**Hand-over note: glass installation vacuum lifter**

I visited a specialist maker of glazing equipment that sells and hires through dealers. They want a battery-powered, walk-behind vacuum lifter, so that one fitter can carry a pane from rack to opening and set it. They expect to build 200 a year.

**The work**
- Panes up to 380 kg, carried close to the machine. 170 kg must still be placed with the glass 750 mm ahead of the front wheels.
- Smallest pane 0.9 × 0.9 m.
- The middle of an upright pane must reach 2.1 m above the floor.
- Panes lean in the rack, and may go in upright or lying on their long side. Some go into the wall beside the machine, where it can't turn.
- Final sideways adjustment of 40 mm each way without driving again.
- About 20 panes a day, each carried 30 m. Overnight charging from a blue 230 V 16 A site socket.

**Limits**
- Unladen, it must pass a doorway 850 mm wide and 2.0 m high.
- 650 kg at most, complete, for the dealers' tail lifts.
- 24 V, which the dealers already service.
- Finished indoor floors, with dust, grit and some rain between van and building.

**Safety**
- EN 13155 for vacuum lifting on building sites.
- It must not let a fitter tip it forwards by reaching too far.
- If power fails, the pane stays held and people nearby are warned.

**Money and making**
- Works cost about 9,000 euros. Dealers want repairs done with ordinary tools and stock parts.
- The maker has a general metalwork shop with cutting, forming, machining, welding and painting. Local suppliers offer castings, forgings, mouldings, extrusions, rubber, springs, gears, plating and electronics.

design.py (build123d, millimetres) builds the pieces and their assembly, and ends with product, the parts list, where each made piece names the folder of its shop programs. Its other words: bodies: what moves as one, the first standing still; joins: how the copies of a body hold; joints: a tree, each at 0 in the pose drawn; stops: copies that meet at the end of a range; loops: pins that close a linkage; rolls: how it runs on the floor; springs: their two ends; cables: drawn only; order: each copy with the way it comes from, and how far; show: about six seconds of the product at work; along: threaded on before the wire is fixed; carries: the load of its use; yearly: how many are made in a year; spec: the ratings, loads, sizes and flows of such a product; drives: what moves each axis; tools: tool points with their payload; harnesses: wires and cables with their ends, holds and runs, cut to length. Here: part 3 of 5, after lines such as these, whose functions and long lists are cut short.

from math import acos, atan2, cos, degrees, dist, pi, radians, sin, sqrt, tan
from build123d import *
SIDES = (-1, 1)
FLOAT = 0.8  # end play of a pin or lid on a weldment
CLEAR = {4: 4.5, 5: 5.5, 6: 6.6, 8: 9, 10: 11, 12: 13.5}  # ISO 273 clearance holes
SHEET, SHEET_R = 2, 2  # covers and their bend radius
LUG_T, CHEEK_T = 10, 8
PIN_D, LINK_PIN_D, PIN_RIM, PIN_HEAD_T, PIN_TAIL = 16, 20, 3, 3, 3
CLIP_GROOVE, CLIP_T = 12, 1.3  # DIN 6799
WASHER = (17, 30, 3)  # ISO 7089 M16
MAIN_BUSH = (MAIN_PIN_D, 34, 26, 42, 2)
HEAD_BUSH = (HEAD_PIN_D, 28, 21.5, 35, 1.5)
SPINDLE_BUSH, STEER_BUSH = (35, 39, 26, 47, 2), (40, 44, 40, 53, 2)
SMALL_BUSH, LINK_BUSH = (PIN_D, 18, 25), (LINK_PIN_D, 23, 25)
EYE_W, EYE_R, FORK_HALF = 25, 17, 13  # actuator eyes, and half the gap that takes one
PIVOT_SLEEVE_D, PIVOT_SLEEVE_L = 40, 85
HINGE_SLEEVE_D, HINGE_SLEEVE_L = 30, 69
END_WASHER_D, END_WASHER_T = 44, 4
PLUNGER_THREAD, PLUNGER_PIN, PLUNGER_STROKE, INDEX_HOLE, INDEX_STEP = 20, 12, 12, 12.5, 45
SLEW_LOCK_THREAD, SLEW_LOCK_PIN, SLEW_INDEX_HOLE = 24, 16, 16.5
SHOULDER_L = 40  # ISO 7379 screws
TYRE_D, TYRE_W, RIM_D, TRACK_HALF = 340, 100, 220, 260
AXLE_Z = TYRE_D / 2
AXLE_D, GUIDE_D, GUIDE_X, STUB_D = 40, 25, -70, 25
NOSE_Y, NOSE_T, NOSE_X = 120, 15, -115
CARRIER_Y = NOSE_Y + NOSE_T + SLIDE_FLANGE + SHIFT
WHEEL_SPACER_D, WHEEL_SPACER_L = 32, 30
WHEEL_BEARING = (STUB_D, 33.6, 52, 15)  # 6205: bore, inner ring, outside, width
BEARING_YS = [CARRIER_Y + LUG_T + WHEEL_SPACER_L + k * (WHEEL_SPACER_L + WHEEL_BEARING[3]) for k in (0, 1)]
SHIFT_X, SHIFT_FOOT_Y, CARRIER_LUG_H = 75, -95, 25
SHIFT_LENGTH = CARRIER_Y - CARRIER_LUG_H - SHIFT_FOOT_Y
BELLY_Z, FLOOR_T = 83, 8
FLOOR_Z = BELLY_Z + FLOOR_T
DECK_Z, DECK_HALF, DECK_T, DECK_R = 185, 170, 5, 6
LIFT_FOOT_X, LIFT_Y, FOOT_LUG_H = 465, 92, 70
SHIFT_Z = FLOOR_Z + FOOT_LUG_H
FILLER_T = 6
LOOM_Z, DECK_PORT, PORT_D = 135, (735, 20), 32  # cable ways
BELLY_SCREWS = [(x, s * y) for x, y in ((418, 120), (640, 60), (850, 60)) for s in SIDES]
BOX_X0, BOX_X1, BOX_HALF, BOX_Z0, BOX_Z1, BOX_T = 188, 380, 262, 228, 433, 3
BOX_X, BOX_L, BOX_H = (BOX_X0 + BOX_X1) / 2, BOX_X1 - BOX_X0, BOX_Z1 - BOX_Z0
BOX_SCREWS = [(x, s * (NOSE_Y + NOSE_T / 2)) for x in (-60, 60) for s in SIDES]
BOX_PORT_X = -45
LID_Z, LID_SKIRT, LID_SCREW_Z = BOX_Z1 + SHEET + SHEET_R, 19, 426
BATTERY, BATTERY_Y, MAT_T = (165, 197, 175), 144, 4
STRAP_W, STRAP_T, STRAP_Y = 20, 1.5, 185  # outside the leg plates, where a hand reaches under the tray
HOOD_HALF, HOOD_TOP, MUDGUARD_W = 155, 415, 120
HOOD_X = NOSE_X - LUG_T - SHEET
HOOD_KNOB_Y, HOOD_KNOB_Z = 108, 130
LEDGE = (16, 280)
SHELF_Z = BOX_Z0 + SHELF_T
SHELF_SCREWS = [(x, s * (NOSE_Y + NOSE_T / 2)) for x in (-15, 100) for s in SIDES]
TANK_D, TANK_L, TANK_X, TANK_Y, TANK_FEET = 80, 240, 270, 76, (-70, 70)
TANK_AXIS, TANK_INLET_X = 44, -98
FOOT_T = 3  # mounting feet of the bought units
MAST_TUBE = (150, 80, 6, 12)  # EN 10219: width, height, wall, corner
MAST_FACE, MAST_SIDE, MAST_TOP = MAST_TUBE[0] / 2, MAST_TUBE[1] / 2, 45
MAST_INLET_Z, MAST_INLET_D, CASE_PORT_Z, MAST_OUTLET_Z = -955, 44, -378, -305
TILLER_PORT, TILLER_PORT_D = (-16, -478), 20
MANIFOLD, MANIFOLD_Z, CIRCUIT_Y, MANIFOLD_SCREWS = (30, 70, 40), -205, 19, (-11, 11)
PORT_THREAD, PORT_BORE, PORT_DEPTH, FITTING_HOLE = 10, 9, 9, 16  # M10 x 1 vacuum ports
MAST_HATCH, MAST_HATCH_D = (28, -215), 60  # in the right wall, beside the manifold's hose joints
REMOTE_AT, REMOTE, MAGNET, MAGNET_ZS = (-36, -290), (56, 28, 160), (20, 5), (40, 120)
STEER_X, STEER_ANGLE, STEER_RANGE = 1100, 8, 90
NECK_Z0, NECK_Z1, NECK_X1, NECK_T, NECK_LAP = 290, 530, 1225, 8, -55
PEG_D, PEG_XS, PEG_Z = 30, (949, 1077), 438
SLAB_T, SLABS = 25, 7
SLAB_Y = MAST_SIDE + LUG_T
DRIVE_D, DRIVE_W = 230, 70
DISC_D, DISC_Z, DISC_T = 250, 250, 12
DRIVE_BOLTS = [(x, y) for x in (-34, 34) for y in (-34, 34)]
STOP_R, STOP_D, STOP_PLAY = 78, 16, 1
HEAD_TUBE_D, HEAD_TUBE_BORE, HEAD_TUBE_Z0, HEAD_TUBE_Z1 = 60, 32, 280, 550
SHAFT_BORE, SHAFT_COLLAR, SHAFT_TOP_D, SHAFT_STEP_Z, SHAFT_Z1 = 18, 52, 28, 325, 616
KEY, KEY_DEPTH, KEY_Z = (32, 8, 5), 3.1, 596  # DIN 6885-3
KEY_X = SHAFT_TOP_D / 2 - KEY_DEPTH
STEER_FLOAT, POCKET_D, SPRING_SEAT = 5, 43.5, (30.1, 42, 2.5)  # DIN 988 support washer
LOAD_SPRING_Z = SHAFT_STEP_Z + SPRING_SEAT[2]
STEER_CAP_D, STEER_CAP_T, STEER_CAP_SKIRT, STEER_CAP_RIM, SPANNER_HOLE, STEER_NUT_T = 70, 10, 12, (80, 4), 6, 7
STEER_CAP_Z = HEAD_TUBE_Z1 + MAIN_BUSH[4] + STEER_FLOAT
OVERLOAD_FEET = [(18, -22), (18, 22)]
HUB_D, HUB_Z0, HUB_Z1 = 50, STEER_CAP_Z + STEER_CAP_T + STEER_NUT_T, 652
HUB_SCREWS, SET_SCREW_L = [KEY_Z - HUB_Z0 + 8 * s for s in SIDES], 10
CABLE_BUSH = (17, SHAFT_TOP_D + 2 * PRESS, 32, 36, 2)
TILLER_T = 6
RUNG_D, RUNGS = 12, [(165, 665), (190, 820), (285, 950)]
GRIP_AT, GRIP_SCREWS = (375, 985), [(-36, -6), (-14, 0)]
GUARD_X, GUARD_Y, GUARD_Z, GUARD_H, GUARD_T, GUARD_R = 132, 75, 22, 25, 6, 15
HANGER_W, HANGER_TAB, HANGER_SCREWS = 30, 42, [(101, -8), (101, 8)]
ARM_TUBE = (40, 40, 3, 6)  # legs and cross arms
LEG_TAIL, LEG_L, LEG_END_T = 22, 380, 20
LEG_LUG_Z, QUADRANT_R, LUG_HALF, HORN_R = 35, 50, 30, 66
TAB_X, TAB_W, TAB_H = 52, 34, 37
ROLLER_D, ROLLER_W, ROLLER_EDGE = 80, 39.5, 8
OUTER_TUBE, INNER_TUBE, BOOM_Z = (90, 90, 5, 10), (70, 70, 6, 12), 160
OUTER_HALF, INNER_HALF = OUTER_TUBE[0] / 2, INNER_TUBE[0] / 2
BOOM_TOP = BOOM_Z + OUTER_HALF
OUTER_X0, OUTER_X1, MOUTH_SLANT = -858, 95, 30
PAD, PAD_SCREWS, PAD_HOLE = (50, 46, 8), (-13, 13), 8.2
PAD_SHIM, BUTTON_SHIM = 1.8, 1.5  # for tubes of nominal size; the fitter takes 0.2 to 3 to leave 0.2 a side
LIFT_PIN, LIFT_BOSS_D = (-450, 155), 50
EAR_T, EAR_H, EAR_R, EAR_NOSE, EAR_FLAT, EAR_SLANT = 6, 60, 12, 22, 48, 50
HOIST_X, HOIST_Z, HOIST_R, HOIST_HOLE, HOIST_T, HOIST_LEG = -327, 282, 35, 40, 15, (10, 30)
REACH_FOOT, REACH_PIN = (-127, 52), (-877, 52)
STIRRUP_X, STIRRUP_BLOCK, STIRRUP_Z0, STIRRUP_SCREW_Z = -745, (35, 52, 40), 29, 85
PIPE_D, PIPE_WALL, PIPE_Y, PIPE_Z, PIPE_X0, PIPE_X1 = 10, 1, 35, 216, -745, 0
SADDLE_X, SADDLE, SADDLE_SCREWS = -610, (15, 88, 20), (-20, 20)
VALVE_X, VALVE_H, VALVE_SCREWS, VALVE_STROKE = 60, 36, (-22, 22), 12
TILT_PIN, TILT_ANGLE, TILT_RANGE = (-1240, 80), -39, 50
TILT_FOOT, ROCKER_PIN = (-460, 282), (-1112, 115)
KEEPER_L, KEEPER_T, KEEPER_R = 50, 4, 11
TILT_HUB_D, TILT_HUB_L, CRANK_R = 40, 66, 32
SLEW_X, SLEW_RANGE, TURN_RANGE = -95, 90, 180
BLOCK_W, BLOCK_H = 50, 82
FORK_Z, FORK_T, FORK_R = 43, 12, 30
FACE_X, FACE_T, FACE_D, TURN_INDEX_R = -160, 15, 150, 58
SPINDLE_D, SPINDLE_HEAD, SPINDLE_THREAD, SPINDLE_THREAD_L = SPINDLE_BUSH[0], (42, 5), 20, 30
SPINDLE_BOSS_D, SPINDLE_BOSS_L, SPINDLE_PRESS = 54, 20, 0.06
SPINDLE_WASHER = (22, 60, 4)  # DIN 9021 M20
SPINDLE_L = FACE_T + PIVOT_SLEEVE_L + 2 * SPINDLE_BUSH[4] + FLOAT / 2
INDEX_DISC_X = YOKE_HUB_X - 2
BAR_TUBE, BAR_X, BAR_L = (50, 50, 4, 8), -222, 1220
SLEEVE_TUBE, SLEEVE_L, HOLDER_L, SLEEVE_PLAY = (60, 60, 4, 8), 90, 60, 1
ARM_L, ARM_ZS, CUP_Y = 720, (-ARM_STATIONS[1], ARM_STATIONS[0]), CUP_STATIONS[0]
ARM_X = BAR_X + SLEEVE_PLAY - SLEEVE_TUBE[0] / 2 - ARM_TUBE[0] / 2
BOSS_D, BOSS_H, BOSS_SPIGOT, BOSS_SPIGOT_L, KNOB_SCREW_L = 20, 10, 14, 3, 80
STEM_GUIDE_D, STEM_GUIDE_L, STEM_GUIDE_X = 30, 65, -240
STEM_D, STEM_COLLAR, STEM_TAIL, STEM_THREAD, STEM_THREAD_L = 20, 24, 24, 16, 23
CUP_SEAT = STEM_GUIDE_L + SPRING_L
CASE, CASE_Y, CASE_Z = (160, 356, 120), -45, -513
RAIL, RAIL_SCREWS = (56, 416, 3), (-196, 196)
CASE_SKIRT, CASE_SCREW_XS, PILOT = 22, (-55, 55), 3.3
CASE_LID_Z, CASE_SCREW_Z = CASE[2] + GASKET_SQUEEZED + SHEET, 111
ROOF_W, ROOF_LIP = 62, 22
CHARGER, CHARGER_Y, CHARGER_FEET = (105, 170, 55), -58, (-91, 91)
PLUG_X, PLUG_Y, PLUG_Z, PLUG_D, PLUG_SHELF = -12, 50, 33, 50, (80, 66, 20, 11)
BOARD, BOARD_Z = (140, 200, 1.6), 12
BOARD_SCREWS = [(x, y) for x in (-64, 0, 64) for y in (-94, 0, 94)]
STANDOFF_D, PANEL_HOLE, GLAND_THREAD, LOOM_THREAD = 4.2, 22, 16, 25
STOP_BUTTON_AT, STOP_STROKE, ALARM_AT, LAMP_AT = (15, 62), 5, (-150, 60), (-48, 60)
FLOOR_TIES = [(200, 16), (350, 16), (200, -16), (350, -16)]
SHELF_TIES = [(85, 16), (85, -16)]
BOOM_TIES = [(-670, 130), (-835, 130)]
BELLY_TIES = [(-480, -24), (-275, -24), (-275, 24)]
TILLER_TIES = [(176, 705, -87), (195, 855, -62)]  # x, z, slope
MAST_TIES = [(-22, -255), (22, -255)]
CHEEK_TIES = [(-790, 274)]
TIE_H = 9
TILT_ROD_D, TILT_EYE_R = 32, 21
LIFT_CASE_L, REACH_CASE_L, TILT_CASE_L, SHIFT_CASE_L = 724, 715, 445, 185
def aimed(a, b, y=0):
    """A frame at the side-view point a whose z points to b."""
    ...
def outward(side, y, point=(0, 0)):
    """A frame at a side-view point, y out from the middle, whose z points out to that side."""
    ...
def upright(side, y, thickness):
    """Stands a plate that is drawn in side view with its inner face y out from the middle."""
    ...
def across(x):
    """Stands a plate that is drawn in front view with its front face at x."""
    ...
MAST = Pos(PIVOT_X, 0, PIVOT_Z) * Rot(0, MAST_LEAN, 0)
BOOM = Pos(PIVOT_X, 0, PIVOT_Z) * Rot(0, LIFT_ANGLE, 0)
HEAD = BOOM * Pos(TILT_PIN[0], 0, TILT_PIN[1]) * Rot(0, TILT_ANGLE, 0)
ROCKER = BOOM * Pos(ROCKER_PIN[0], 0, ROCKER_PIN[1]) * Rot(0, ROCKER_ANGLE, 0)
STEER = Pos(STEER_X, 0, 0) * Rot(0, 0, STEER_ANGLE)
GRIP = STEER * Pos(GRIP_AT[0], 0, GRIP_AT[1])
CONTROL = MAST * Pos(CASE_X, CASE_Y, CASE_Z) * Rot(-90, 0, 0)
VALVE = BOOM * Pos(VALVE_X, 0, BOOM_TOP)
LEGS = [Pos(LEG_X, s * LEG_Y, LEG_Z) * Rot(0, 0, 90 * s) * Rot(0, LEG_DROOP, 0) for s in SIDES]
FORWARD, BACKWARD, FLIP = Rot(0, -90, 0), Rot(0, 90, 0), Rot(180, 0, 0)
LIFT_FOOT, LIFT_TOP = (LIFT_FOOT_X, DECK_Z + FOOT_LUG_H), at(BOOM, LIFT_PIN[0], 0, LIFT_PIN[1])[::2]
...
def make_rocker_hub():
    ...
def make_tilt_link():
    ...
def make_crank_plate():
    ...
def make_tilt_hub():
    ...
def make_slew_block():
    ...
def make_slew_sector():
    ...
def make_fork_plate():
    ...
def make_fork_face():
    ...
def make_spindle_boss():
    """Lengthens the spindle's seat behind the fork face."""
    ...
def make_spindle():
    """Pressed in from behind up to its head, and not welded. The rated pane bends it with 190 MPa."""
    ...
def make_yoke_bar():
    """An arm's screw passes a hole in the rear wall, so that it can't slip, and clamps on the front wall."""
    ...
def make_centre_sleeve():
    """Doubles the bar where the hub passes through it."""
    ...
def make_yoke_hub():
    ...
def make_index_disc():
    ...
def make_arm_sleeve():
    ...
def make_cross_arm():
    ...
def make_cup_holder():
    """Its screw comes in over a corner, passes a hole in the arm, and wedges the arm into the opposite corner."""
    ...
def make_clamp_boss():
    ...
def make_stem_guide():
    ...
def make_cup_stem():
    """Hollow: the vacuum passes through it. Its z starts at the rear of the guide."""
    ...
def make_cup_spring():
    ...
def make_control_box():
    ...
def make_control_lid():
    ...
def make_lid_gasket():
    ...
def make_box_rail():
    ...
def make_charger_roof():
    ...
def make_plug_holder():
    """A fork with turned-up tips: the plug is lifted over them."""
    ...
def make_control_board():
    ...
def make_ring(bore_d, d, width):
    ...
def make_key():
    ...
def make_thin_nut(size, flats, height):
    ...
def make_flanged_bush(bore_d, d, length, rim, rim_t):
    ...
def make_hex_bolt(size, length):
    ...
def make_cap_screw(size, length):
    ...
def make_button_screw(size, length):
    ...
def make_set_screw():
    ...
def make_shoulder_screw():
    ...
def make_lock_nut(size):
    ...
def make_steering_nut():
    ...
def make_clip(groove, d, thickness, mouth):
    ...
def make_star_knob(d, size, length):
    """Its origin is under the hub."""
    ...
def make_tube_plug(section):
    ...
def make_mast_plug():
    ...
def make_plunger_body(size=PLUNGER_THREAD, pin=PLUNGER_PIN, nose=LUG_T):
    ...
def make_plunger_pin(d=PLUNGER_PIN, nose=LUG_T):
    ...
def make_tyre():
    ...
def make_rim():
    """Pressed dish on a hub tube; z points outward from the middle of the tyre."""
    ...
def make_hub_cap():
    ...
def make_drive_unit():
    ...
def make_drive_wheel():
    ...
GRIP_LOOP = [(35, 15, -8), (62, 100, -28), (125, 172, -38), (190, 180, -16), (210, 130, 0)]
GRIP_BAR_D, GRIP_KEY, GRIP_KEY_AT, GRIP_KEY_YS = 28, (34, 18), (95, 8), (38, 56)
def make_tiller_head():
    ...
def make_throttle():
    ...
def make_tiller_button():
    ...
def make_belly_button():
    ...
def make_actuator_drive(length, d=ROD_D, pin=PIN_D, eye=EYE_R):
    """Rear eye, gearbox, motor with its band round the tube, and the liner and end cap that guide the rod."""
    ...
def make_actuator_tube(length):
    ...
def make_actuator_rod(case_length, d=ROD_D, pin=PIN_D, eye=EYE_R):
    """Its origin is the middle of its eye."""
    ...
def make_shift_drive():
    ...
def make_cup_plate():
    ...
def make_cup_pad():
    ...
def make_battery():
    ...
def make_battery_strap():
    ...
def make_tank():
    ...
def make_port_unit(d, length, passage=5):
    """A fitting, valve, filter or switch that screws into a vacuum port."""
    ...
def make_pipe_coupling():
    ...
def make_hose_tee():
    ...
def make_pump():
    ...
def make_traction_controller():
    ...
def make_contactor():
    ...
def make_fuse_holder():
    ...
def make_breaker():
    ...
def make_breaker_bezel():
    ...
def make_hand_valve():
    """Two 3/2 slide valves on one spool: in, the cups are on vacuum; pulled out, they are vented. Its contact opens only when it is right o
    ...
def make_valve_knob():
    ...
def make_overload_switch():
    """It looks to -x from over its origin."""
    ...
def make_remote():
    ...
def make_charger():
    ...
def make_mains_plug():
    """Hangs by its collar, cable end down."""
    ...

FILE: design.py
def make_stop_switch():
    with BuildPart() as switch:
        revolve(half_section([(0, -34), (20, -34), (20, -12), (PANEL_HOLE, -12), (PANEL_HOLE, 0), (52, 0), (52, 2), (30, 2), (28, 18), (18.1, 18), (18.1, 12),
                              (22.1, 12), (22.1, 8 - STOP_STROKE), (0, 8 - STOP_STROKE)]))
    return switch.part


def make_stop_mushroom():
    with BuildPart() as cap:
        revolve(half_section([(0, 8), (22, 8), (22, 12), (18, 12), (18, 28), (40, 30), (40, 44, 8), (0, 46)]))
    return cap.part


def make_alarm():
    with BuildPart() as alarm:
        revolve(half_section([(0, -24), (20, -24), (20, -12), (PANEL_HOLE, -12), (PANEL_HOLE, 0), (36, 0), (34, 26, 8), (0, 26)]))
    return alarm.part


def make_lamp():
    with BuildPart() as lamp:
        revolve(half_section([(0, -18), (20, -18), (20, -12), (PANEL_HOLE, -12), (PANEL_HOLE, 0), (29, 0), (29, 5), (24, 5), (23, 13, 6), (0, 13)]))
    return lamp.part


def make_gland(thread, cable):
    """Closed on its cable."""
    with BuildPart() as gland:
        hexagon(thread + 3, 0, 4)
        revolve(half_section([(0, -8), (thread, -8), (thread, 6), (thread + 3, 6), (thread + 3, 20, 5), (0, 20)]))
        bore(cable, (0, 0, -8), (0, 0, 20))
    return gland.part


def make_grommet(d, wall):
    lip = 1.12 * d
    with BuildPart() as grommet:
        revolve(half_section([(d - 5, -wall - 2, 1.5), (lip, -wall - 2), (lip, -wall), (d, -wall), (d, 0), (d + 5, 0), (d + 5, 2), (d - 5, 2, 1.5)]))
    return grommet.part


def make_tie_mount():
    """A saddle along x, with a sunk screw between two bridges for the tie."""
    with BuildPart() as mount:
        block(span(26), span(14), (0, TIE_H))
        bore(10.5, (0, 0, FOOT_T), (0, 0, TIE_H))
        bore(CLEAR[5], (0, 0, 0), (0, 0, FOOT_T))
        for x in (-11, 6):
            block((x, x + 5), span(14), (TIE_H - 4, TIE_H - 2), mode=Mode.SUBTRACT)
    return mount.part


def copies(piece, places):
    return [place * piece for place in places]


def both_ends(frames, length):
    """A frame on each end face of pieces that are centred on these frames, z pointing out."""
    return [frame * turn * Pos(0, 0, length / 2) for frame in frames for turn in (FLIP, Rot())]


def pair(frame, y, thickness):
    return [frame * upright(s, y, thickness) for s in SIDES]


def mouth_layer(depth, thickness):
    """Places for a layer that starts a depth outside the tube: top and bottom, then left and right, which are alike and not mirrored."""
    top, left, bottom, right = (face * Pos(0, 0, depth) for face in MOUTH_FACES)
    return [top, bottom], [left, right * Pos(0, 0, thickness) * FLIP]


FITTING_L, CHECK_VALVE_L, FILTER_L, SWITCH_L = 20, 36, 58, 50
CABLE_D, LOOM_D, HOSE_D, TEE_ARM = 7, 13, 8, 21
TEES = [Pos(353, -80, 1406) * Rot(0, -125, 0) * Rot(0, 0, 60), Pos(340, 115, 1930) * Rot(25, -15, 0) * Rot(0, 0, 115)]
TIE_MOUNTS = [*(Pos(x, y, FLOOR_Z) for x, y in FLOOR_TIES), *(Pos(x, y, SHELF_Z) for x, y in SHELF_TIES),
              *(MAST * Pos(-MAST_FACE, y, z) * FORWARD for y, z in MAST_TIES),
              *(BOOM * outward(-1, OUTER_HALF, p) for p in BOOM_TIES), *(BOOM_FACES[0] * Pos(x, y, -OUTER_HALF) * FLIP for x, y in BELLY_TIES),
              *(BOOM * outward(-1, LONG_GRIP / 2, p) for p in CHEEK_TIES),
              *(STEER * Pos(x, 0, z) * Rot(0, slope, 0) * outward(1, -HUB_D / 2) for x, z, slope in TILLER_TIES)]
TIE_SEATS = [mount * Pos(0, 0, FOOT_T) for mount in TIE_MOUNTS]
UNIT_SEATS = [*(Pos(x, y, SHELF_Z + FOOT_T) for x, y in SHELF_TAPS), *(OVERLOAD * Pos(x, y, FOOT_T) for x, y in OVERLOAD_FEET)]
COLLARS, SHIMS, PADS = mouth_layer(0, CHEEK_T), mouth_layer(-PAD_SHIM, PAD_SHIM), mouth_layer(-PAD_SHIM - PAD[2], PAD[2])
PAD_SEATS = [face * Pos(x, y, CHEEK_T) for face, hand in zip(MOUTH_FACES, (0, 1, 0, -1)) for x, y in slanted([(0, y) for y in PAD_SCREWS], hand * MOUTH_SLANT)]
COVER_SEATS = [*(Pos(BOX_X + x, y, BOX_Z0 + BOX_T) for x, y in BOX_SCREWS), *(Pos(x, y, SHELF_Z) for x, y in SHELF_SCREWS),
               *(MAST * Pos(-MAST_FACE - RAIL[2], 0, CASE_Z + z) * FORWARD for z in RAIL_SCREWS),
               *(BOOM * outward(s, STIRRUP_BLOCK[1] / 2 + BOX_T, (STIRRUP_X, STIRRUP_SCREW_Z)) for s in SIDES),
               Pos(BOX_X1 + SHEET + FLOAT / 2, 0, LID_SCREW_Z) * BACKWARD, *(Pos(x, y, BELLY_Z - SHEET) * FLIP for x, y in BELLY_SCREWS)]
TILLER_SEATS = [*(STEER * Pos(s * x, y, DISC_Z + DISC_T) for s in SIDES for x, y in HANGER_SCREWS),
                *(GRIP * outward(s, HUB_D / 2 + TILLER_T, p) for s in SIDES for p in GRIP_SCREWS)]
LID_NUTS = [Pos(BOX_X0 + BOX_T, 0, LID_SCREW_Z) * BACKWARD, Pos(BOX_X1 - BOX_T, 0, LID_SCREW_Z) * FORWARD]
MANIFOLD_SEATS = [BLOCK * Pos(MANIFOLD[0] / 2, 0, z) * BACKWARD for z in MANIFOLD_SCREWS]
TAPPING_SEATS = [*(CONTROL * outward(s, CASE[1] / 2 + SHEET, (x, CASE_SCREW_Z)) for s in SIDES for x in CASE_SCREW_XS),
                 *(CONTROL * Pos(0, CHARGER_Y + y, -3) * FLIP for y in CHARGER_FEET)]
HOOD_KNOBS = [*(Pos(HOOD_X, s * HOOD_KNOB_Y, HOOD_KNOB_Z) * FORWARD for s in SIDES), Pos(BOX_X0 - SHEET - FLOAT / 2, 0, LID_SCREW_Z) * FORWARD]
MAIN_BUSHES = [*both_ends(PIVOT_SLEEVES[:1], PIVOT_SLEEVE_L), Pos(STEER_X, 0, HEAD_TUBE_Z1)]
SPINDLE_BUSHES = both_ends(PIVOT_SLEEVES[1:], PIVOT_SLEEVE_L)
HEAD_BUSHES = both_ends([HEAD * outward(1, 0)], TILT_HUB_L) + both_ends([HEAD * Pos(SLEW_X, 0, 0)], BLOCK_H)
SMALL_BUSHES = both_ends(LEGS, HINGE_SLEEVE_L)
LINK_BUSHES = both_ends([ROCKER_HUB], HINGE_SLEEVE_L) + [BOOM * outward(1, EYE_W / 2, p) for p in (LINK_FRONT, LINK_REAR)]
ARMS = [HEAD * outward(s, 0, (ARM_X, z)) for s, z in zip(SIDES, ARM_ZS)]
ARM_ENDS, BAR_ENDS = both_ends(ARMS, ARM_L), both_ends([HEAD * Pos(BAR_X, 0, 0)], BAR_L)
FITTINGS = [*(stem * Pos(0, 0, -STEM_TAIL) * FLIP for stem in STEMS), *(BLOCK * Pos(-MANIFOLD[0] / 2, s * CIRCUIT_Y, 0) * FORWARD for s in SIDES)]
FILTERS = [BLOCK * Pos(0, s * CIRCUIT_Y, MANIFOLD[2] / 2) for s in SIDES]
SWITCHES = [BLOCK * Pos(0, s * CIRCUIT_Y, -MANIFOLD[2] / 2) * FLIP for s in SIDES]
GAUGES = [VALVE * outward(s, 44, (0, 18)) for s in SIDES]
COUPLINGS = [BOOM * Pos(PIPE_X0, s * PIPE_Y, PIPE_Z) * FORWARD for s in SIDES]
CHECK_VALVES = [tank * Pos(TANK_INLET_X, 0, 2 * TANK_AXIS) for tank in TANKS]
WHEELS = [outward(s, TRACK_HALF, (0, AXLE_Z)) for s in SIDES]
WHEEL_BEARINGS = [outward(s, y, (0, AXLE_Z)) for s in SIDES for y in BEARING_YS]
INSIDE = Pos(0, 0, -SHEET) * FLIP
GLAND_NUTS, LOOM_NUT, PANEL_NUTS = [gland * INSIDE for gland in GLANDS], LOOM_EXIT * INSIDE, [p * INSIDE for p in (STOP_BUTTON, ALARM, LAMP)]
ORIGIN, SIDEWAYS = Pos(), Rot(0, 0, 90)

if __name__ == "__main__":
    assembly = Compound(children=[
        Pos(0, 0, BELLY_Z) * make_floor_plate(),  # Floor plate-1
        Pos(0, 0, BELLY_Z - SHEET) * make_belly_cover(),  # Belly cover-1
        *copies(make_nose_plate(), pair(ORIGIN, NOSE_Y, NOSE_T)),  # Nose plate
        across(NOSE_X - LUG_T) * make_front_plate(),  # Front plate-1
        *copies(make_leg_plate(), pair(Pos(BOX_X, 0, FLOOR_Z), DECK_HALF - LUG_T, LUG_T)),  # Leg plate

        *copies(make_filler(), [Pos(0, s * (DECK_HALF - LUG_T + NOSE_Y + NOSE_T) / 2, FLOOR_Z) * across(x) for x in (BOX_X0, BOX_X1 - FILLER_T) for s in SIDES]),  # Filler
        Pos(0, 0, DECK_Z) * across(BOX_X1) * make_riser(),  # Riser-1
        across(LIFT_FOOT_X - LUG_T / 2) * make_bulkhead(),  # Bulkhead-1
        *copies(make_deck_rib(), pair(ORIGIN, MAST_SIDE, FLOOR_T)),  # Deck rib
        Pos(0, 0, DECK_Z) * FLIP * make_deck(),  # Deck-1
        *copies(make_foot_lug(), [p for f in (Pos(SHIFT_X, SHIFT_FOOT_Y, SHIFT_Z) * SIDEWAYS, *(Pos(lift.position) for lift in LIFTS)) for p in pair(f, FORK_HALF, LUG_T)]),  # Foot lug
        MAST * make_mast(),  # Mast-1
        MAST * Pos(0, 0, MAST_TOP) * make_mast_cap(),  # Mast cap-1
        MAST * outward(1, MAST_SIDE, MAST_HATCH) * make_mast_plug(),  # Mast plug-1
        PIVOT_SLEEVES[0] * make_pivot_sleeve(),  # Pivot sleeve-1
        *copies(make_neck_side(), pair(ORIGIN, MAST_SIDE, LUG_T)),  # Neck side
        Pos(0, 0, NECK_Z1 - NECK_T) * make_neck_top(),  # Neck top-1
        Pos(0, 0, NECK_Z0) * make_neck_bottom(),  # Neck bottom-1
        Pos(0, 0, NECK_Z0) * across(NECK_X1 - NECK_T) * make_neck_end(),  # Neck end-1
        Pos(STEER_X, 0, HEAD_TUBE_Z0) * make_head_tube(),  # Head tube-1
        Pos(STEER_X - STOP_R, 0, DISC_Z + STOP_PLAY) * make_stop_pin(),  # Stop pin-1
        *copies(make_peg(), [outward(s, MAST_SIDE, (x, PEG_Z)) for s in SIDES for x in PEG_XS]),  # Peg
        *copies(make_ballast_slab(), [upright(s, SLAB_Y + k * SLAB_T, SLAB_T) for s in SIDES for k in range(SLABS)]),  # Ballast slab
        *copies(make_ring(CLEAR[12], END_WASHER_D, END_WASHER_T), END_SEATS),  # End washer
        *copies(make_hex_bolt(12, 25), [*(p * Pos(0, 0, END_WASHER_T) for p in END_SEATS), *(HEAD * outward(s, LONG_GRIP / 2 + KEEPER_T) for s in SIDES)]),  # End bolt

        *copies(make_leg_quadrant(), [LEGS[0] * Pos(0, 0, LEG_LUG_Z), LEGS[1] * Pos(0, 0, LEG_LUG_Z + CHEEK_T) * FLIP]),  # Leg quadrant
        *copies(make_leg_lug(), [leg * Pos(0, 0, -LEG_LUG_Z - CHEEK_T) for leg in LEGS]),  # Leg lug
        *copies(make_leg(), LEGS),  # Leg
        *copies(make_hinge_sleeve(), LEGS),  # Hinge sleeve
        *copies(make_leg_end(), [leg * across(LEG_L) for leg in LEGS]),  # Leg end
        *copies(make_latch_tab(), [leg * Pos(0, 0, ARM_TUBE[1] / 2) * across(TAB_X) for leg in LEGS]),  # Latch tab
        *copies(make_roller(), [leg * across(LEG_L + LEG_END_T + (SHOULDER_L - ROLLER_W) / 2) for leg in LEGS]),  # Roller
        *copies(make_shoulder_screw(), [*(leg * across(LEG_L + LEG_END_T + SHOULDER_L) for leg in LEGS), *(BOOM * outward(s, LIFT_Y + FORK_HALF + EAR_T, LIFT_PIN) for s in SIDES)]),  # Shoulder screw
        *copies(make_plunger_body(), PLUNGERS),  # Plunger body
        *copies(make_plunger_pin(), PLUNGERS),  # Plunger pin
        SLEW_LOCK * make_plunger_body(SLEW_LOCK_THREAD, SLEW_LOCK_PIN, FORK_T),  # Slew plunger body-1
        SLEW_LOCK * make_plunger_pin(SLEW_LOCK_PIN, FORK_T),  # Slew plunger pin-1

        outward(1, 0, (0, AXLE_Z)) * make_axle(),  # Axle-1
        outward(1, 0, (GUIDE_X, AXLE_Z)) * make_guide_rod(),  # Guide rod-1
        *copies(make_axle_bush(), [outward(s, NOSE_Y + NOSE_T, (0, AXLE_Z)) for s in SIDES]),  # Axle bush
        *copies(make_guide_bush(), [outward(s, NOSE_Y + NOSE_T, (GUIDE_X, AXLE_Z)) for s in SIDES]),  # Guide bush
        *copies(make_carrier(), pair(ORIGIN, CARRIER_Y, LUG_T)),  # Carrier
        *copies(make_carrier_lug(), pair(SHIFTER * Pos(0, 0, SHIFT_LENGTH) * FLIP, FORK_HALF, LUG_T)),  # Carrier lug
        *copies(make_wheel_spacer(), [p * Pos(0, 0, -WHEEL_SPACER_L / 2) for p in WHEEL_BEARINGS]),  # Wheel spacer
        *copies(make_ring(*WHEEL_BEARING[:2], WHEEL_BEARING[3]), WHEEL_BEARINGS),  # Wheel bearing inner
        *copies(make_ring(*WHEEL_BEARING[1:]), WHEEL_BEARINGS),  # Wheel bearing outer
        *copies(make_rim(), WHEELS),  # Rim
        *copies(make_tyre(), WHEELS),  # Tyre
        *copies(make_hub_cap(), AXLE_SEATS[2:]),  # Hub cap
        *copies(make_ring(10.5, 30, 2.5), AXLE_SEATS),  # Axle washer
        *copies(make_hex_bolt(10, 25), [*(p * Pos(0, 0, 2.5) for p in AXLE_SEATS), *(STEER * Pos(x, y, DISC_Z + DISC_T) for x, y in DRIVE_BOLTS)]),  # Axle bolt
        SHIFTER * make_shift_drive(),  # Shift drive-1
        SHIFTER * Pos(0, 0, SHIFT_LENGTH) * make_actuator_rod(SHIFT_CASE_L, 20),  # Shift rod-1

        Pos(BOX_X, 0, BOX_Z0) * make_battery_tray(),  # Battery tray-1
        across(BOX_X0) * make_box_front(),  # Box front-1
        across(BOX_X1 - BOX_T) * make_box_rear(),  # Box rear-1
        Pos(BOX_X0 - LEDGE[0] / 2, -LEDGE[1] / 2, HOOD_TOP - SHEET - BOX_T) * make_hood_ledge(),  # Hood ledge-1
        *copies(make_thin_nut(6, 10, 5), LID_NUTS),  # Lid nut
        Pos(BOX_X, 0, LID_Z) * FLIP * make_battery_lid(),  # Battery lid-1
        *copies(make_battery_mat(), [b * Pos(0, 0, -MAT_T) * Rot(0, 0, 180) for b in BATTERIES]),  # Battery mat
        *copies(make_battery(), BATTERIES),  # Battery
        *copies(make_battery_strap(), [Pos(BOX_X, s * STRAP_Y, BOX_Z0) for s in SIDES]),  # Battery strap
        BREAKER * make_breaker(),  # Breaker-1
        BREAKER * make_breaker_bezel(),  # Breaker bezel-1
        outward(-1, 0) * make_hood(),  # Hood-1
        *copies(make_hood_side(), pair(ORIGIN, HOOD_HALF - SHEET, SHEET)),  # Hood side
        *copies(make_mudguard(), pair(ORIGIN, HOOD_HALF, MUDGUARD_W)),  # Mudguard
        *copies(make_star_knob(20, 6, 12), HOOD_KNOBS),  # Hood knob
        Pos(0, 0, BOX_Z0) * make_shelf(),  # Shelf-1
        *copies(make_tank(), TANKS),  # Tank
        *copies(make_button_screw(6, 16), [t * Pos(x, 0, -FLOOR_T) * FLIP for t in TANKS for x in TANK_FEET]),  # Foot screw
        *copies(make_port_unit(16, CHECK_VALVE_L), CHECK_VALVES),  # Check valve
        *copies(make_pump(), PUMPS),  # Pump
        CONTROLLER * make_traction_controller(),  # Traction controller-1
        CONTACTOR * make_contactor(),  # Contactor-1
        FUSE * make_fuse_holder(),  # Fuse holder-1

        STEER * make_steering_shaft(),  # Steering shaft-1
        STEER * Pos(0, 0, DISC_Z) * make_steering_disc(),  # Steering disc-1
        Pos(STEER_X, 0, HEAD_TUBE_Z0) * FLIP * make_flanged_bush(*STEER_BUSH),  # Steering bush-1
        STEER * Pos(0, 0, SHAFT_STEP_Z) * make_ring(*SPRING_SEAT),  # Spring seat-1
        STEER * Pos(0, 0, LOAD_SPRING_Z) * make_load_spring(),  # Load spring-1
        STEER * Pos(0, 0, STEER_CAP_Z) * make_steering_cap(),  # Steering cap-1
        STEER * Pos(0, 0, STEER_CAP_Z + STEER_CAP_T) * make_steering_nut(),  # Steering nut-1
        STEER * Pos(KEY_X, 0, KEY_Z) * BACKWARD * make_key(),  # Tiller key-1
        STEER * make_drive_unit(),  # Drive unit-1
        STEER * outward(1, 0, (0, DRIVE_D / 2)) * make_drive_wheel(),  # Drive wheel-1
        *copies(make_guard_half(), [STEER * Rot(0, 0, a) * Pos(0, 0, GUARD_Z) for a in (180, 0)]),  # Guard half
        *copies(make_guard_hanger(), [STEER * Rot(0, 0, a) for a in (180, 0)]),  # Guard hanger
        STEER * Pos(0, 0, HUB_Z0) * make_tiller_hub(),  # Tiller hub-1
        STEER * Pos(0, 0, HUB_Z1) * make_flanged_bush(*CABLE_BUSH),  # Cable bush-1
        *copies(make_set_screw(), [STEER * Pos(KEY_X + KEY[2] + SET_SCREW_L, 0, HUB_Z0 + z) * BACKWARD for z in HUB_SCREWS]),  # Set screw
        *copies(make_tiller_plate(), pair(STEER, HUB_D / 2, TILLER_T)),  # Tiller plate
        *copies(make_tiller_rung(), [STEER * outward(1, -HUB_D / 2, p) for p in RUNGS]),  # Tiller rung
        GRIP * make_tiller_head(),  # Tiller head-1
        *copies(make_throttle(), pair(GRIP * Pos(GRIP_LOOP[-1][0], 0, 0), 52, 36)),  # Throttle
        GRIP * make_belly_button(),  # Belly button-1
        *copies(make_tiller_button(), [GRIP * outward(s, GRIP_KEY_YS[0], GRIP_KEY_AT) for s in SIDES]),  # Tiller button
        *copies(make_button_screw(6, 20), TILLER_SEATS),  # Tiller screw

        BOOM_FACES[0] * make_outer_boom(),  # Outer boom-1
        BOOM_FACES[0] * across(OUTER_X1) * make_tube_plug(OUTER_TUBE),  # Boom plug-1
        *copies(make_collar_plate(), COLLARS[0]),  # Collar plate
        *copies(make_collar_side(), COLLARS[1]),  # Collar side
        BOOM * Pos(STIRRUP_X, 0, 0) * make_stirrup_block(),  # Stirrup block-1
        BOOM * Pos(STIRRUP_X, 0, 0) * make_stirrup(),  # Stirrup-1
        *copies(make_pivot_cheek(), pair(BOOM, OUTER_HALF, LUG_T)),  # Pivot cheek
        *copies(make_lift_boss(), [BOOM * outward(s, OUTER_HALF, LIFT_PIN) for s in SIDES]),  # Lift boss
        *copies(make_lift_ear(), [BOOM * Pos(LIFT_PIN[0], 0, LIFT_PIN[1]) * turn for turn in (FLIP, Rot())]),  # Lift ear
        *copies(make_ear_cap(), [BOOM * Pos(LIFT_PIN[0], 0, LIFT_PIN[1] + EAR_H / 2) * turn for turn in (Pos(0, 0, EAR_T) * FLIP, Rot())]),  # Ear cap
        BOOM * across(HOIST_X - HOIST_T / 2) * make_hoist_eye(),  # Hoist eye-1
        BOOM * outward(1, 0) * make_main_pin(),  # Main pin-1
        *copies(make_flanged_bush(*MAIN_BUSH), MAIN_BUSHES),  # Main bush
        BOOM_FACES[0] * make_inner_boom(),  # Inner boom-1
        *copies(make_head_cheek(), pair(BOOM, INNER_HALF, CHEEK_T)),  # Head cheek
        *copies(make_slide_pad(), PADS[0]),  # Slide pad
        *copies(make_side_pad(), PADS[1]),  # Side pad
        *copies(make_pad_shim(), SHIMS[0]),  # Pad shim
        *copies(make_side_shim(), SHIMS[1]),  # Side shim
        *copies(make_button_shim(), BUTTONS),  # Button shim
        *copies(make_slide_button(), [p * Pos(0, 0, BUTTON_SHIM) for p in BUTTONS]),  # Slide button
        *copies(make_actuator_drive(LIFT_CASE_L), LIFTS),  # Lift drive
        *copies(make_actuator_tube(LIFT_CASE_L), LIFTS),  # Lift tube
        *copies(make_actuator_rod(LIFT_CASE_L), [lift * Pos(0, 0, dist(LIFT_FOOT, LIFT_TOP)) for lift in LIFTS]),  # Lift rod
        REACH * make_actuator_drive(REACH_CASE_L),  # Telescope drive-1
        REACH * make_actuator_tube(REACH_CASE_L),  # Telescope tube-1
        REACH * Pos(0, 0, dist(REACH_FOOT, REACH_PIN)) * make_actuator_rod(REACH_CASE_L),  # Telescope rod-1
        TILTER * make_actuator_drive(TILT_CASE_L, TILT_ROD_D, LINK_PIN_D, TILT_EYE_R),  # Tilt drive-1
        TILTER * make_actuator_tube(TILT_CASE_L),  # Tilt tube-1
        TILTER * Pos(0, 0, dist(TILT_FOOT, ROCKER_TIP)) * make_actuator_rod(TILT_CASE_L, TILT_ROD_D, LINK_PIN_D, TILT_EYE_R),  # Tilt rod-1
        *copies(make_short_pin(), SHORT_PINS),  # Short pin
        *copies(make_long_pin(), LONG_PINS),  # Long pin
        ANCHOR_PIN * make_anchor_pin(),  # Anchor pin-1
        *copies(make_clip(CLIP_GROOVE, 23, CLIP_T, 10.3), CLIPS),  # Pin clip
        *copies(make_link_pin(), LINK_PINS),  # Link pin
        *copies(make_cheek_pin(), CHEEK_PINS),  # Cheek pin
        *copies(make_ring(*WASHER), PIN_WASHERS),  # Pin washer
        *copies(make_eye_spacer(), [BOOM * outward(s, (INNER_HALF + EYE_W / 2) / 2, REACH_PIN) for s in SIDES]),  # Eye spacer
        *copies(make_tilt_spacer(), [BOOM * outward(s, (INNER_HALF + EYE_W / 2) / 2, TILT_FOOT) for s in SIDES]),  # Tilt spacer
        *copies(make_anchor_spacer(), [BOOM * outward(s, (OUTER_HALF + EYE_W / 2) / 2, REACH_FOOT) for s in SIDES]),  # Anchor spacer

        *copies(make_rocker_plate(), pair(ROCKER, FORK_HALF, LUG_T)),  # Rocker plate
        ROCKER_HUB * make_rocker_hub(),  # Rocker hub-1
        BOOM * aimed(LINK_REAR, LINK_FRONT) * upright(1, -EYE_W / 2, EYE_W) * make_tilt_link(),  # Tilt link-1
        *copies(make_ring(*SMALL_BUSH), [p * FLIP for p in SMALL_BUSHES]),  # Small bush
        *copies(make_ring(*LINK_BUSH), [p * FLIP for p in LINK_BUSHES]),  # Link bush
        *copies(make_crank_plate(), pair(HEAD, FORK_HALF, LUG_T)),  # Crank plate
        HEAD * outward(1, 0) * make_tilt_hub(),  # Tilt hub-1
        HEAD * outward(1, 0) * make_tilt_pin(),  # Tilt pin-1
        *copies(make_keeper(), [BOOM * outward(s, LONG_GRIP / 2, TILT_PIN) for s in SIDES]),  # Keeper
        *copies(make_hex_bolt(8, 12), [BOOM * outward(s, LONG_GRIP / 2 + KEEPER_T, TILT_PIN) * Pos(KEEPER_L, 0, 0) for s in SIDES]),  # Keeper bolt
        HEAD * Pos(SLEW_X, 0, 0) * make_slew_block(),  # Slew block-1
        HEAD * Pos(SLEW_X, 0, BLOCK_H / 2 - LUG_T) * make_slew_sector(),  # Slew sector-1
        *copies(make_flanged_bush(*HEAD_BUSH), HEAD_BUSHES),  # Head bush
        HEAD * Pos(SLEW_X, 0, 0) * make_slew_pin(),  # Slew pin-1
        *copies(make_fork_plate(), both_ends([HEAD * Pos(SLEW_X, 0, 0)], 2 * FORK_Z)),  # Fork plate
        HEAD * Pos(FACE_X, 0, 0) * FORWARD * make_fork_face(),  # Fork face-1
        HEAD * Pos(FACE_X + SPINDLE_BOSS_L / 2, 0, 0) * FORWARD * make_spindle_boss(),  # Spindle boss-1
        HEAD * Pos(FACE_X, 0, 0) * FORWARD * make_spindle(),  # Spindle-1
        HEAD * Pos(FACE_X - SPINDLE_L, 0, 0) * FORWARD * make_ring(*SPINDLE_WASHER),  # Spindle washer-1
        HEAD * Pos(FACE_X - SPINDLE_L - SPINDLE_WASHER[2], 0, 0) * FORWARD * make_lock_nut(SPINDLE_THREAD),  # Spindle nut-1

        HEAD * Pos(BAR_X, 0, 0) * make_yoke_bar(),  # Yoke bar-1
        HEAD * Pos(BAR_X + SLEEVE_PLAY, 0, 0) * make_centre_sleeve(),  # Centre sleeve-1
        PIVOT_SLEEVES[1] * make_yoke_hub(),  # Yoke hub-1
        *copies(make_flanged_bush(*SPINDLE_BUSH), SPINDLE_BUSHES),  # Spindle bush
        HEAD * Pos(INDEX_DISC_X, 0, 0) * FORWARD * make_index_disc(),  # Index disc-1
        *copies(make_tube_plug(BAR_TUBE), BAR_ENDS),  # Bar plug
        *copies(make_arm_sleeve(), SLEEVES),  # Arm sleeve
        *copies(make_cross_arm(), ARMS),  # Cross arm
        *copies(make_tube_plug(ARM_TUBE), ARM_ENDS),  # Arm plug
        *copies(make_cup_holder(), HOLDERS),  # Cup holder
        *copies(make_clamp_boss(), [c * Pos(0, 0, z) for c, z in zip(CLAMPS, CLAMP_SEATS)]),  # Clamp boss
        *copies(make_star_knob(54, 10, KNOB_SCREW_L), [c * Pos(0, 0, z + KNOB_SCREW_L) for c, z in zip(CLAMPS, CLAMP_TIPS)]),  # Clamp knob
        *copies(make_stem_guide(), [stem * Pos(0, 0, STEM_GUIDE_L / 2) for stem in STEMS]),  # Stem guide
        *copies(make_cup_stem(), STEMS),  # Cup stem
        *copies(make_ring(*WASHER), [stem * FLIP for stem in STEMS]),  # Stem washer
        *copies(make_lock_nut(STEM_THREAD), [stem * FLIP * Pos(0, 0, WASHER[2]) for stem in STEMS]),  # Stem nut
        *copies(make_cup_spring(), [stem * Pos(0, 0, STEM_GUIDE_L) for stem in STEMS]),  # Cup spring
        *copies(make_cup_plate(), [stem * Pos(0, 0, CUP_SEAT) for stem in STEMS]),  # Cup plate
        *copies(make_cup_pad(), [stem * Pos(0, 0, CUP_SEAT) for stem in STEMS]),  # Cup pad

        BLOCK * make_manifold(),  # Manifold-1
        *copies(make_port_unit(14, FITTING_L), FITTINGS),  # Hose fitting
        *copies(make_port_unit(26, FILTER_L), FILTERS),  # Filter
        *copies(make_port_unit(28, SWITCH_L, passage=0), SWITCHES),  # Vacuum switch
        VALVE * make_hand_valve(),  # Hand valve-1
        VALVE * make_valve_knob(),  # Valve knob-1
        *copies(make_port_unit(34, 24, passage=0), GAUGES),  # Gauge
        *copies(make_vacuum_pipe(), [BOOM * Pos(PIPE_X1, s * PIPE_Y, PIPE_Z) * FORWARD for s in SIDES]),  # Vacuum pipe
        BOOM * Pos(SADDLE_X, 0, BOOM_TOP) * make_pipe_saddle(),  # Pipe saddle-1
        *copies(make_pipe_coupling(), COUPLINGS),  # Pipe coupling
        *copies(make_hose_tee(), TEES),  # Hose tee
        *copies(make_ring(6.4, 12, 1.6), MANIFOLD_SEATS),  # Manifold washer
        *copies(make_cap_screw(6, 40), [p * Pos(0, 0, 1.6) for p in MANIFOLD_SEATS]),  # Manifold screw
        *copies(make_cap_screw(5, 40), [VALVE * Pos(x, 0, VALVE_H) for x in VALVE_SCREWS]),  # Valve screw
        *copies(make_button_screw(5, 25), [BOOM * Pos(SADDLE_X, y, BOOM_TOP + SADDLE[2]) for y in SADDLE_SCREWS]),  # Saddle screw

        CONTROL * make_control_box(),  # Control box-1
        CONTROL * Pos(0, 0, CASE_LID_Z) * FLIP * make_control_lid(),  # Control lid-1
        CONTROL * Pos(0, 0, CASE_LID_Z - SHEET) * FLIP * make_lid_gasket(),  # Lid gasket-1
        MAST * Pos(0, 0, CASE_Z) * across(-MAST_FACE - RAIL[2]) * make_box_rail(),  # Box rail-1
        CONTROL * outward(1, -CASE[1] / 2, (0, -ROOF_W / 2)) * make_charger_roof(),  # Charger roof-1
        CONTROL * Pos(PLUG_X, PLUG_Y, 0) * Rot(0, 180, 0) * make_plug_holder(),  # Plug holder-1

        CONTROL * Pos(0, 0, BOARD_Z) * make_control_board(),  # Control board-1
        *copies(make_ring(3, STANDOFF_D, BOARD_Z), [CONTROL * Pos(x, y, 0) for x, y in BOARD_SCREWS]),  # Standoff
        *copies(make_button_screw(3, 6), [CONTROL * Pos(x, y, BOARD_Z + BOARD[2]) for x, y in BOARD_SCREWS]),  # Board screw
        CONTROL * Pos(0, CHARGER_Y, 0) * FLIP * make_charger(),  # Charger-1
        CONTROL * outward(-1, -PLUG_Y, (PLUG_X, -PLUG_Z)) * make_mains_plug(),  # Mains plug-1
        STOP_BUTTON * make_stop_switch(),  # Stop switch-1
        STOP_BUTTON * make_stop_mushroom(),  # Stop mushroom-1
        ALARM * make_alarm(),  # Alarm-1
        LAMP * make_lamp(),  # Lamp-1
        OVERLOAD * make_overload_switch(),  # Overload switch-1
        MAST * Pos(REMOTE_AT[0], MAST_SIDE, REMOTE_AT[1]) * make_remote(),  # Remote-1
        *copies(make_round_bar(*MAGNET), [MAST * outward(1, MAST_SIDE, (REMOTE_AT[0], REMOTE_AT[1] + z)) for z in MAGNET_ZS]),  # Magnet
        *copies(make_gland(GLAND_THREAD, CABLE_D), GLANDS),  # Gland
        LOOM_EXIT * make_gland(LOOM_THREAD, LOOM_D),  # Loom gland-1
        *copies(make_thin_nut(GLAND_THREAD, 20, 4), GLAND_NUTS),  # Gland nut
        LOOM_NUT * make_thin_nut(LOOM_THREAD, 29, 4),  # Loom nut-1
        *copies(make_thin_nut(PANEL_HOLE, 26, 5), PANEL_NUTS),  # Panel nut
        Pos(*DECK_PORT, DECK_Z) * make_grommet(PORT_D, DECK_T),  # Deck grommet-1
        Pos(BOX_X + BOX_PORT_X, 0, BOX_Z0 + BOX_T) * make_grommet(PORT_D, BOX_T),  # Tray grommet-1
        MAST * Pos(MAST_FACE, 0, MAST_OUTLET_Z) * BACKWARD * make_grommet(PORT_D, MAST_TUBE[2]),  # Mast grommet-1
        MAST * Pos(-MAST_FACE, 0, MAST_INLET_Z) * FORWARD * make_grommet(MAST_INLET_D, MAST_TUBE[2]),  # Inlet grommet-1
        MAST * Pos(MAST_FACE, *TILLER_PORT) * BACKWARD * make_grommet(TILLER_PORT_D, MAST_TUBE[2]),  # Tiller grommet-1
        MAST * Pos(-MAST_FACE - RAIL[2] - SHEET, 0, CASE_PORT_Z) * FORWARD * make_grommet(PORT_D, SHEET + RAIL[2] + MAST_TUBE[2]),  # Box grommet-1
        *copies(make_tie_mount(), TIE_MOUNTS),  # Tie mount
        *copies(make_button_screw(5, 8), TIE_SEATS),  # Tie screw
        *copies(make_button_screw(8, 16), PAD_SEATS),  # Pad screw
        *copies(make_button_screw(5, 8), UNIT_SEATS),  # Unit screw
        *copies(make_button_screw(6, 12), COVER_SEATS),  # Cover screw
        *copies(make_button_screw(4.2, 9.5), TAPPING_SEATS),  # Tapping screw
    ])

# Pieces, bodies, joins and joints

def n(piece, *numbers):
    return [f"{piece}-{k}" for k in numbers]


def first(piece, count):
    return n(piece, *range(1, count + 1))


def each(number, *pieces):
    return [f"{piece}-{number}" for piece in pieces]


def twice(*pieces):
    return each(1, *pieces) + each(2, *pieces)


def made(material, finish, *pieces):
    return {piece: {"folder": piece.lower().replace(" ", "_"), "material": material, "finish": finish} for piece in pieces}


def bought(name, finish, material, grams, *threads):
    return {"bought": name, "finish": finish, "material": material, "grams": grams, **({"threads": list(threads)} if threads else {})}


def thread(male, d, start, end, pitch=None):
    return {"male": male, "d": d, "pitch": pitch or PITCH[d], "from": list(start), "to": list(end)}


def actuator(prefix, name, grams):
    looks = (("drive", "#25262b plastic", "aluminium"), ("tube", "aluminium", "aluminium"), ("rod", "stainless steel", "stainless steel"))
    return {f"{prefix} {part}": bought(name, finish, material, g) for (part, finish, material), g in zip(looks, grams)}


S355, S235, DC01 = "structural steel S355", "mild steel S235", "steel DC01"
GREY, WHITE, RED, ZINC, BLACK, BLUE = "#a9afb8 paint", "#e6e8ea paint", "#c4122f paint", "zinc steel", "black plastic", "#1f78c0 plastic"
PORT_STUD = thread(True, PORT_THREAD, (0, 0, 0), (0, 0, -7), 1)
PANEL_STUD = thread(True, PANEL_HOLE, (0, 0, 0), (0, 0, -12), 1)
WHEEL_UNIT = "puncture-proof wheel 340 x 100 on a steel rim, hub bore 52, 750 kg"
DRIVE_UNIT = "wheel drive gear motor 24 V 700 W, 30:1, wheel 230 x 70, with spring-applied brake"
GRIP_UNIT = "tiller head 24 V with butterfly throttle, enabling buttons and belly button"
CUP_UNIT = "suction cup 300 mm on an aluminium plate, M16x1.5"
PLUNGER_UNIT = "spring index plunger M20x1.5, hardened pin 12, stroke 12"
SLEW_LOCK_UNIT = "spring index plunger M24x2, hardened pin 16, stroke 12"
VALVE_UNIT = "twin 3/2 hand slide valve for vacuum, with detent, safety catch and position contact 24 V"
STOP_UNIT = "emergency stop button 22 mm, 24 V 6 A, latching"
SHIFT_UNIT = "linear actuator 24 V 3 A, 3 kN, stroke 100, self-locking, with limit switches"

PIECES = {
    **made(S355, GREY, "Floor plate", "Nose plate", "Front plate", "Leg plate", "Filler", "Riser", "Bulkhead", "Deck rib", "Foot lug", "Mast", "Mast cap",
           "Pivot sleeve", "Neck side", "Neck top", "Neck bottom",
           "Neck end", "Head tube", "Stop pin", "Peg", "Leg quadrant", "Leg lug", "Leg", "Hinge sleeve", "Leg end", "Latch tab", "Carrier", "Carrier lug",
           "Tiller hub", "Tiller plate", "Tiller rung",
           "Outer boom", "Pivot cheek", "Lift boss", "Ear cap", "Hoist eye", "Inner boom", "Head cheek", "Collar plate", "Collar side", "Stirrup block"),
    **made(S235, GREY, "Deck", "Lift ear"),
    **made(DC01, GREY, "Battery tray", "Box front", "Box rear", "Hood ledge", "Battery lid", "Hood", "Hood side", "Mudguard", "Belly cover", "Stirrup"),
    **made(DC01, WHITE, "Control box", "Control lid", "Box rail", "Charger roof", "Plug holder"),
    **made(S235, RED, "Ballast slab"),
    **made(S355, "black paint", "Steering shaft", "Steering disc"),
    **made(S235, ZINC, "Guard half", "Guard hanger", "Shelf", "Keeper", "Wheel spacer", "Eye spacer", "Tilt spacer", "Anchor spacer"),
    **made(S355, ZINC, "Rocker plate", "Rocker hub", "Tilt link", "Crank plate", "Tilt hub", "Slew block", "Slew sector", "Fork plate", "Fork face", "Yoke bar",
           "Yoke hub", "Index disc", "Arm sleeve", "Cross arm",
           "Cup holder", "Clamp boss", "Stem guide", "Spindle boss", "Centre sleeve", "Steering cap"),
    **made("alloy steel 42CrMo4", "chrome", "Axle", "Guide rod", "Main pin", "Tilt pin", "Slew pin"),
    **made("alloy steel 42CrMo4", ZINC, "Spindle", "Short pin", "Link pin", "Cheek pin", "Cup stem"),
    **made("alloy steel 42CrMo4", "blackened steel", "Long pin", "Anchor pin"),
    **made("stainless steel 304", "stainless steel", "Vacuum pipe", "Cup spring"),
    **made("spring steel", "steel", "Load spring"),
    **made("galvanised steel DX51D", ZINC, "Pad shim", "Side shim", "Button shim"),
    **made("phosphor bronze", "bronze", "Axle bush", "Guide bush"),
    **made("aluminium 6061-T6", "aluminium", "Manifold", "Pipe saddle"),
    **made("PA6", "white plastic", "Roller"),
    **made("acetal (POM)", "white plastic", "Slide button", "Slide pad", "Side pad"),
    **made("rubber EPDM", "black rubber", "Battery mat"),
    **made("foam", "black rubber", "Lid gasket"),
    **made("FR4", "green plastic", "Control board"),
    **actuator("Lift", "linear actuator 24 V 8 A, 12 kN, 8 mm/s, stroke set to 585, with brake, limit switches and pulse switch", (4600, 1500, 2600)),
    **actuator("Telescope", "linear actuator 24 V 8 A, 7 kN, 12 mm/s, stroke 500, with brake and limit switches", (4400, 1500, 2300)),
    **actuator("Tilt", "ball screw linear actuator 24 V 8 A, 20 kN, 4 mm/s, stroke set to 210, with brake and limit switches", (5000, 850, 1950)),
    "Shift drive": bought(SHIFT_UNIT, BLACK, "aluminium", 1600),
    "Shift rod": bought(SHIFT_UNIT, "stainless steel", "stainless steel", 400),
    "Rim": bought(WHEEL_UNIT, ZINC, "steel", 2400),
    "Tyre": bought(WHEEL_UNIT, "black rubber", "rubber", 4200),
    "Hub cap": bought("push-on hub cap 60", "chrome", "steel", 48),
    "Drive unit": bought(DRIVE_UNIT, "black paint", "steel", 16000, *[thread(False, 10, (x, y, DISC_Z), (x, y, DISC_Z - 14)) for x, y in DRIVE_BOLTS]),
    "Drive wheel": bought(DRIVE_UNIT, "black rubber", "steel", 5500),
    "Tiller head": bought(GRIP_UNIT, "#2b3138 plastic", "PA6", 1400,
                          *[thread(False, 6, (x, s * HUB_D / 2, z), (x, s * 5, z)) for x, z in GRIP_SCREWS for s in SIDES]),
    "Throttle": bought(GRIP_UNIT, "#f07a30 plastic", "PA6", 40),
    "Tiller button": bought(GRIP_UNIT, "#f07a30 plastic", "PA6", 8),
    "Belly button": bought(GRIP_UNIT, "#9c2238 plastic", "PA6", 80),
    "Cup plate": bought(CUP_UNIT, "aluminium", "aluminium", 650, thread(False, STEM_THREAD, (0, 0, 2.5), (0, 0, 27), 1.5)),
    "Cup pad": bought(CUP_UNIT, "#343b45 rubber", "rubber", 1100),
    "Plunger body": bought(PLUNGER_UNIT, ZINC, "steel", 55, thread(True, PLUNGER_THREAD, (0, 0, 0), (0, 0, -10), 1.5)),
    "Plunger pin": bought(PLUNGER_UNIT, ZINC, "steel", 105),
    "Slew plunger body": bought(SLEW_LOCK_UNIT, ZINC, "steel", 70, thread(True, SLEW_LOCK_THREAD, (0, 0, 0), (0, 0, -FORK_T), 2)),
    "Slew plunger pin": bought(SLEW_LOCK_UNIT, ZINC, "steel", 160),
    "Hand valve": bought(VALVE_UNIT, "chrome", "aluminium", 650, *[thread(False, PORT_THREAD, (0, s * 44, 18), (0, s * 35, 18), 1) for s in SIDES]),
    "Valve knob": bought(VALVE_UNIT, BLACK, "steel", 25),
    "Stop switch": bought(STOP_UNIT, "yellow plastic", "PA6", 45, PANEL_STUD),
    "Stop mushroom": bought(STOP_UNIT, "red plastic", "PA6", 15),
    "Steering bush": bought("flanged composite plain bush ISO 3547, 40 x 44 x 40", "bronze", "bronze", 92),
    "Spindle bush": bought("flanged composite plain bush ISO 3547, 35 x 39 x 26", "bronze", "bronze", 55),
    "Spring seat": bought("support washer DIN 988, 30 x 42 x 2.5", "steel", "steel", 13),
    "Tiller key": bought("parallel key DIN 6885-3 A, 8 x 5 x 32", "steel", "steel", 9),
    "Cable bush": bought("push-in cable bush for a 28 hole", BLACK, "PA6", 10),
    "Wheel bearing inner": {"bought": "BEARING 6205"},
    "Wheel bearing outer": {"bought": "BEARING 6205"},
    "Main bush": bought("flanged composite plain bush ISO 3547, 30 x 34 x 26", "bronze", "bronze", 48),
    "Head bush": bought("flanged composite plain bush ISO 3547, 25 x 28 x 21.5", "bronze", "bronze", 25),
    "Small bush": bought("composite plain bush ISO 3547, 16 x 18 x 25", "bronze", "bronze", 10),
    "Link bush": bought("composite plain bush ISO 3547, 20 x 23 x 25", "bronze", "bronze", 19),
    "Lid nut": bought("weld nut DIN 929 M6", "steel", "steel", 2, thread(False, 6, (0, 0, 0), (0, 0, 5))),
    "Battery": bought("sealed lead-acid AGM battery 12 V 50 Ah, 197 x 165 x 175, M6 studs", "#3a3d42 plastic", "ABS", 15300),
    "Battery strap": bought("webbing strap 20 mm with cam buckle", "black fabric", "fabric", 50),
    "Breaker": bought("battery isolator switch with 70 A circuit breaker, 24 V", BLACK, "PA6", 160, thread(True, PANEL_HOLE, (0, 0, -BOX_T), (0, 0, 10), 1)),
    "Breaker bezel": bought("bezel nut M22x1", BLACK, "PA6", 20, thread(False, PANEL_HOLE, (0, 0, 0), (0, 0, 9), 1)),
    "Contactor": bought("contactor 24 V 80 A", BLACK, "PA6", 380),
    "Fuse holder": bought("two-way stud fuse holder with 30 A and 15 A fuses, 32 V", BLACK, "PA6", 85),
    "Traction controller": bought("traction motor controller 24 V 90 A with brake output", BLACK, "aluminium", 400),
    "Pump": bought("diaphragm vacuum pump 24 V 40 W, 30 l/min", "aluminium", "aluminium", 1100),
    "Tank": bought("vacuum reservoir 0.7 l with push-in outlet for 8 mm hose", "aluminium", "aluminium", 900,
                   *[thread(False, 6, (x, 0, 0), (x, 0, 11)) for x in TANK_FEET],
                   thread(False, PORT_THREAD, (TANK_INLET_X, 0, 2 * TANK_AXIS), (TANK_INLET_X, 0, 2 * TANK_AXIS - 10), 1)),
    "Check valve": bought("check valve M10x1, push-in for 8 mm hose", "brass", "brass", 35, PORT_STUD),
    "Hose fitting": bought("swivel push-in fitting M10x1 for 8 mm hose", "chrome", "brass", 15, PORT_STUD),
    "Filter": bought("in-line vacuum filter M10x1, push-in for 8 mm hose", "chrome", "aluminium", 60, PORT_STUD),
    "Vacuum switch": bought("vacuum switch M10x1, 24 V, closes at -0.7 bar and opens at -0.8", "#1c2f5a plastic", "PA6", 60, PORT_STUD),
    "Gauge": bought("vacuum gauge 34 mm with limit contact 24 V, closed beyond -0.6 bar, rear stud M10x1", BLACK, "ABS", 45, PORT_STUD),
    "Pipe coupling": bought("compression coupling, 10 mm pipe to 8 mm hose", "chrome", "brass", 30),
    "Hose tee": bought("push-in tee for 8 mm hose", "chrome", "brass", 25),
    "Charger": bought("sealed battery charger 230 V to 24 V 8 A, double insulated, fused", BLUE, "PC", 1100),
    "Mains plug": bought("CEE plug 230 V 16 A", BLUE, "PA6", 140),
    "Alarm": bought("panel horn with flashing beacon 24 V 1 W, sounds from 6 V, 22 mm", BLACK, "PC", 40, PANEL_STUD),
    "Lamp": bought("LED panel lamp 24 V 0.4 W, 22 mm", "green plastic", "PC", 15, PANEL_STUD),
    "Panel nut": bought("panel nut M22x1", BLACK, "PA6", 2, thread(False, PANEL_HOLE, (0, 0, 0), (0, 0, 5), 1)),
    "Overload switch": bought("inductive proximity switch 24 V on a foot, NPN, normally open, range 3 mm", BLACK, "PA6", 45),
    "Remote": bought("wired remote control 24 V, ten keys", "#8d9298 plastic", "ABS", 260),
    "Gland": bought("cable gland M16x1.5", BLACK, "PA6", 7, thread(True, GLAND_THREAD, (0, 0, 0), (0, 0, -8), 1.5)),
    "Gland nut": bought("gland lock nut M16x1.5", BLACK, "PA6", 1, thread(False, GLAND_THREAD, (0, 0, 0), (0, 0, 4), 1.5)),
    "Loom gland": bought("cable gland M25x1.5", BLACK, "PA6", 16, thread(True, LOOM_THREAD, (0, 0, 0), (0, 0, -8), 1.5)),
    "Loom nut": bought("gland lock nut M25x1.5", BLACK, "PA6", 2, thread(False, LOOM_THREAD, (0, 0, 0), (0, 0, 4), 1.5)),
    "Deck grommet": bought("rubber grommet 32 x 5", "black rubber", "rubber", 4),
    "Tray grommet": bought("rubber grommet 32 x 3", "black rubber", "rubber", 4),
    "Mast grommet": bought("rubber grommet 32 x 6", "black rubber", "rubber", 4),
    "Inlet grommet": bought("rubber grommet 44 x 6", "black rubber", "rubber", 6),
    "Mast plug": bought("blind rubber grommet 60 x 6", "#a9afb8 rubber", "rubber", 14),
    "Tiller grommet": bought("rubber grommet 20 x 6", "black rubber", "rubber", 2),
    "Box grommet": bought("rubber grommet 32 x 11", "black rubber", "rubber", 6),
    "Tie mount": bought("screw-on cable tie mount, M5", BLACK, "PA6", 3),
    "Boom plug": bought("ribbed tube plug 90 x 90", "#a9afb8 plastic", "LDPE", 38),
    "Bar plug": bought("ribbed tube plug 50 x 50", "#6d7278 plastic", "LDPE", 12),
    "Arm plug": bought("ribbed tube plug 40 x 40", "#6d7278 plastic", "LDPE", 8),
    "Clamp knob": bought("star knob screw M10x80, DIN 6336", BLACK, "steel", 85, thread(True, 10, (0, 0, 0), (0, 0, -KNOB_SCREW_L))),
    "Hood knob": bought("lobed thumb screw M6x12, head 20", BLACK, "steel", 8, thread(True, 6, (0, 0, 0), (0, 0, -12))),
    "Shoulder screw": bought("shoulder screw ISO 7379, 16 x 40, M12", "blackened steel", "steel", 115,
                             thread(True, 12, (0, 0, -SHOULDER_L), (0, 0, -SHOULDER_L - 18))),
    "Steering nut": bought("slotted nut KM6, M30x1.5", "steel", "steel", 43, thread(False, 30, (0, 0, 0), (0, 0, 7), 1.5)),
    "End washer": bought("washer DIN 440 M12, 13.5 x 44 x 4", ZINC, "steel", 43),
    "Spindle washer": bought("washer DIN 9021 M20, 22 x 60 x 4", ZINC, "steel", 77),
    "Axle washer": bought("washer DIN 9021 M10, 10.5 x 30 x 2.5", ZINC, "steel", 12),
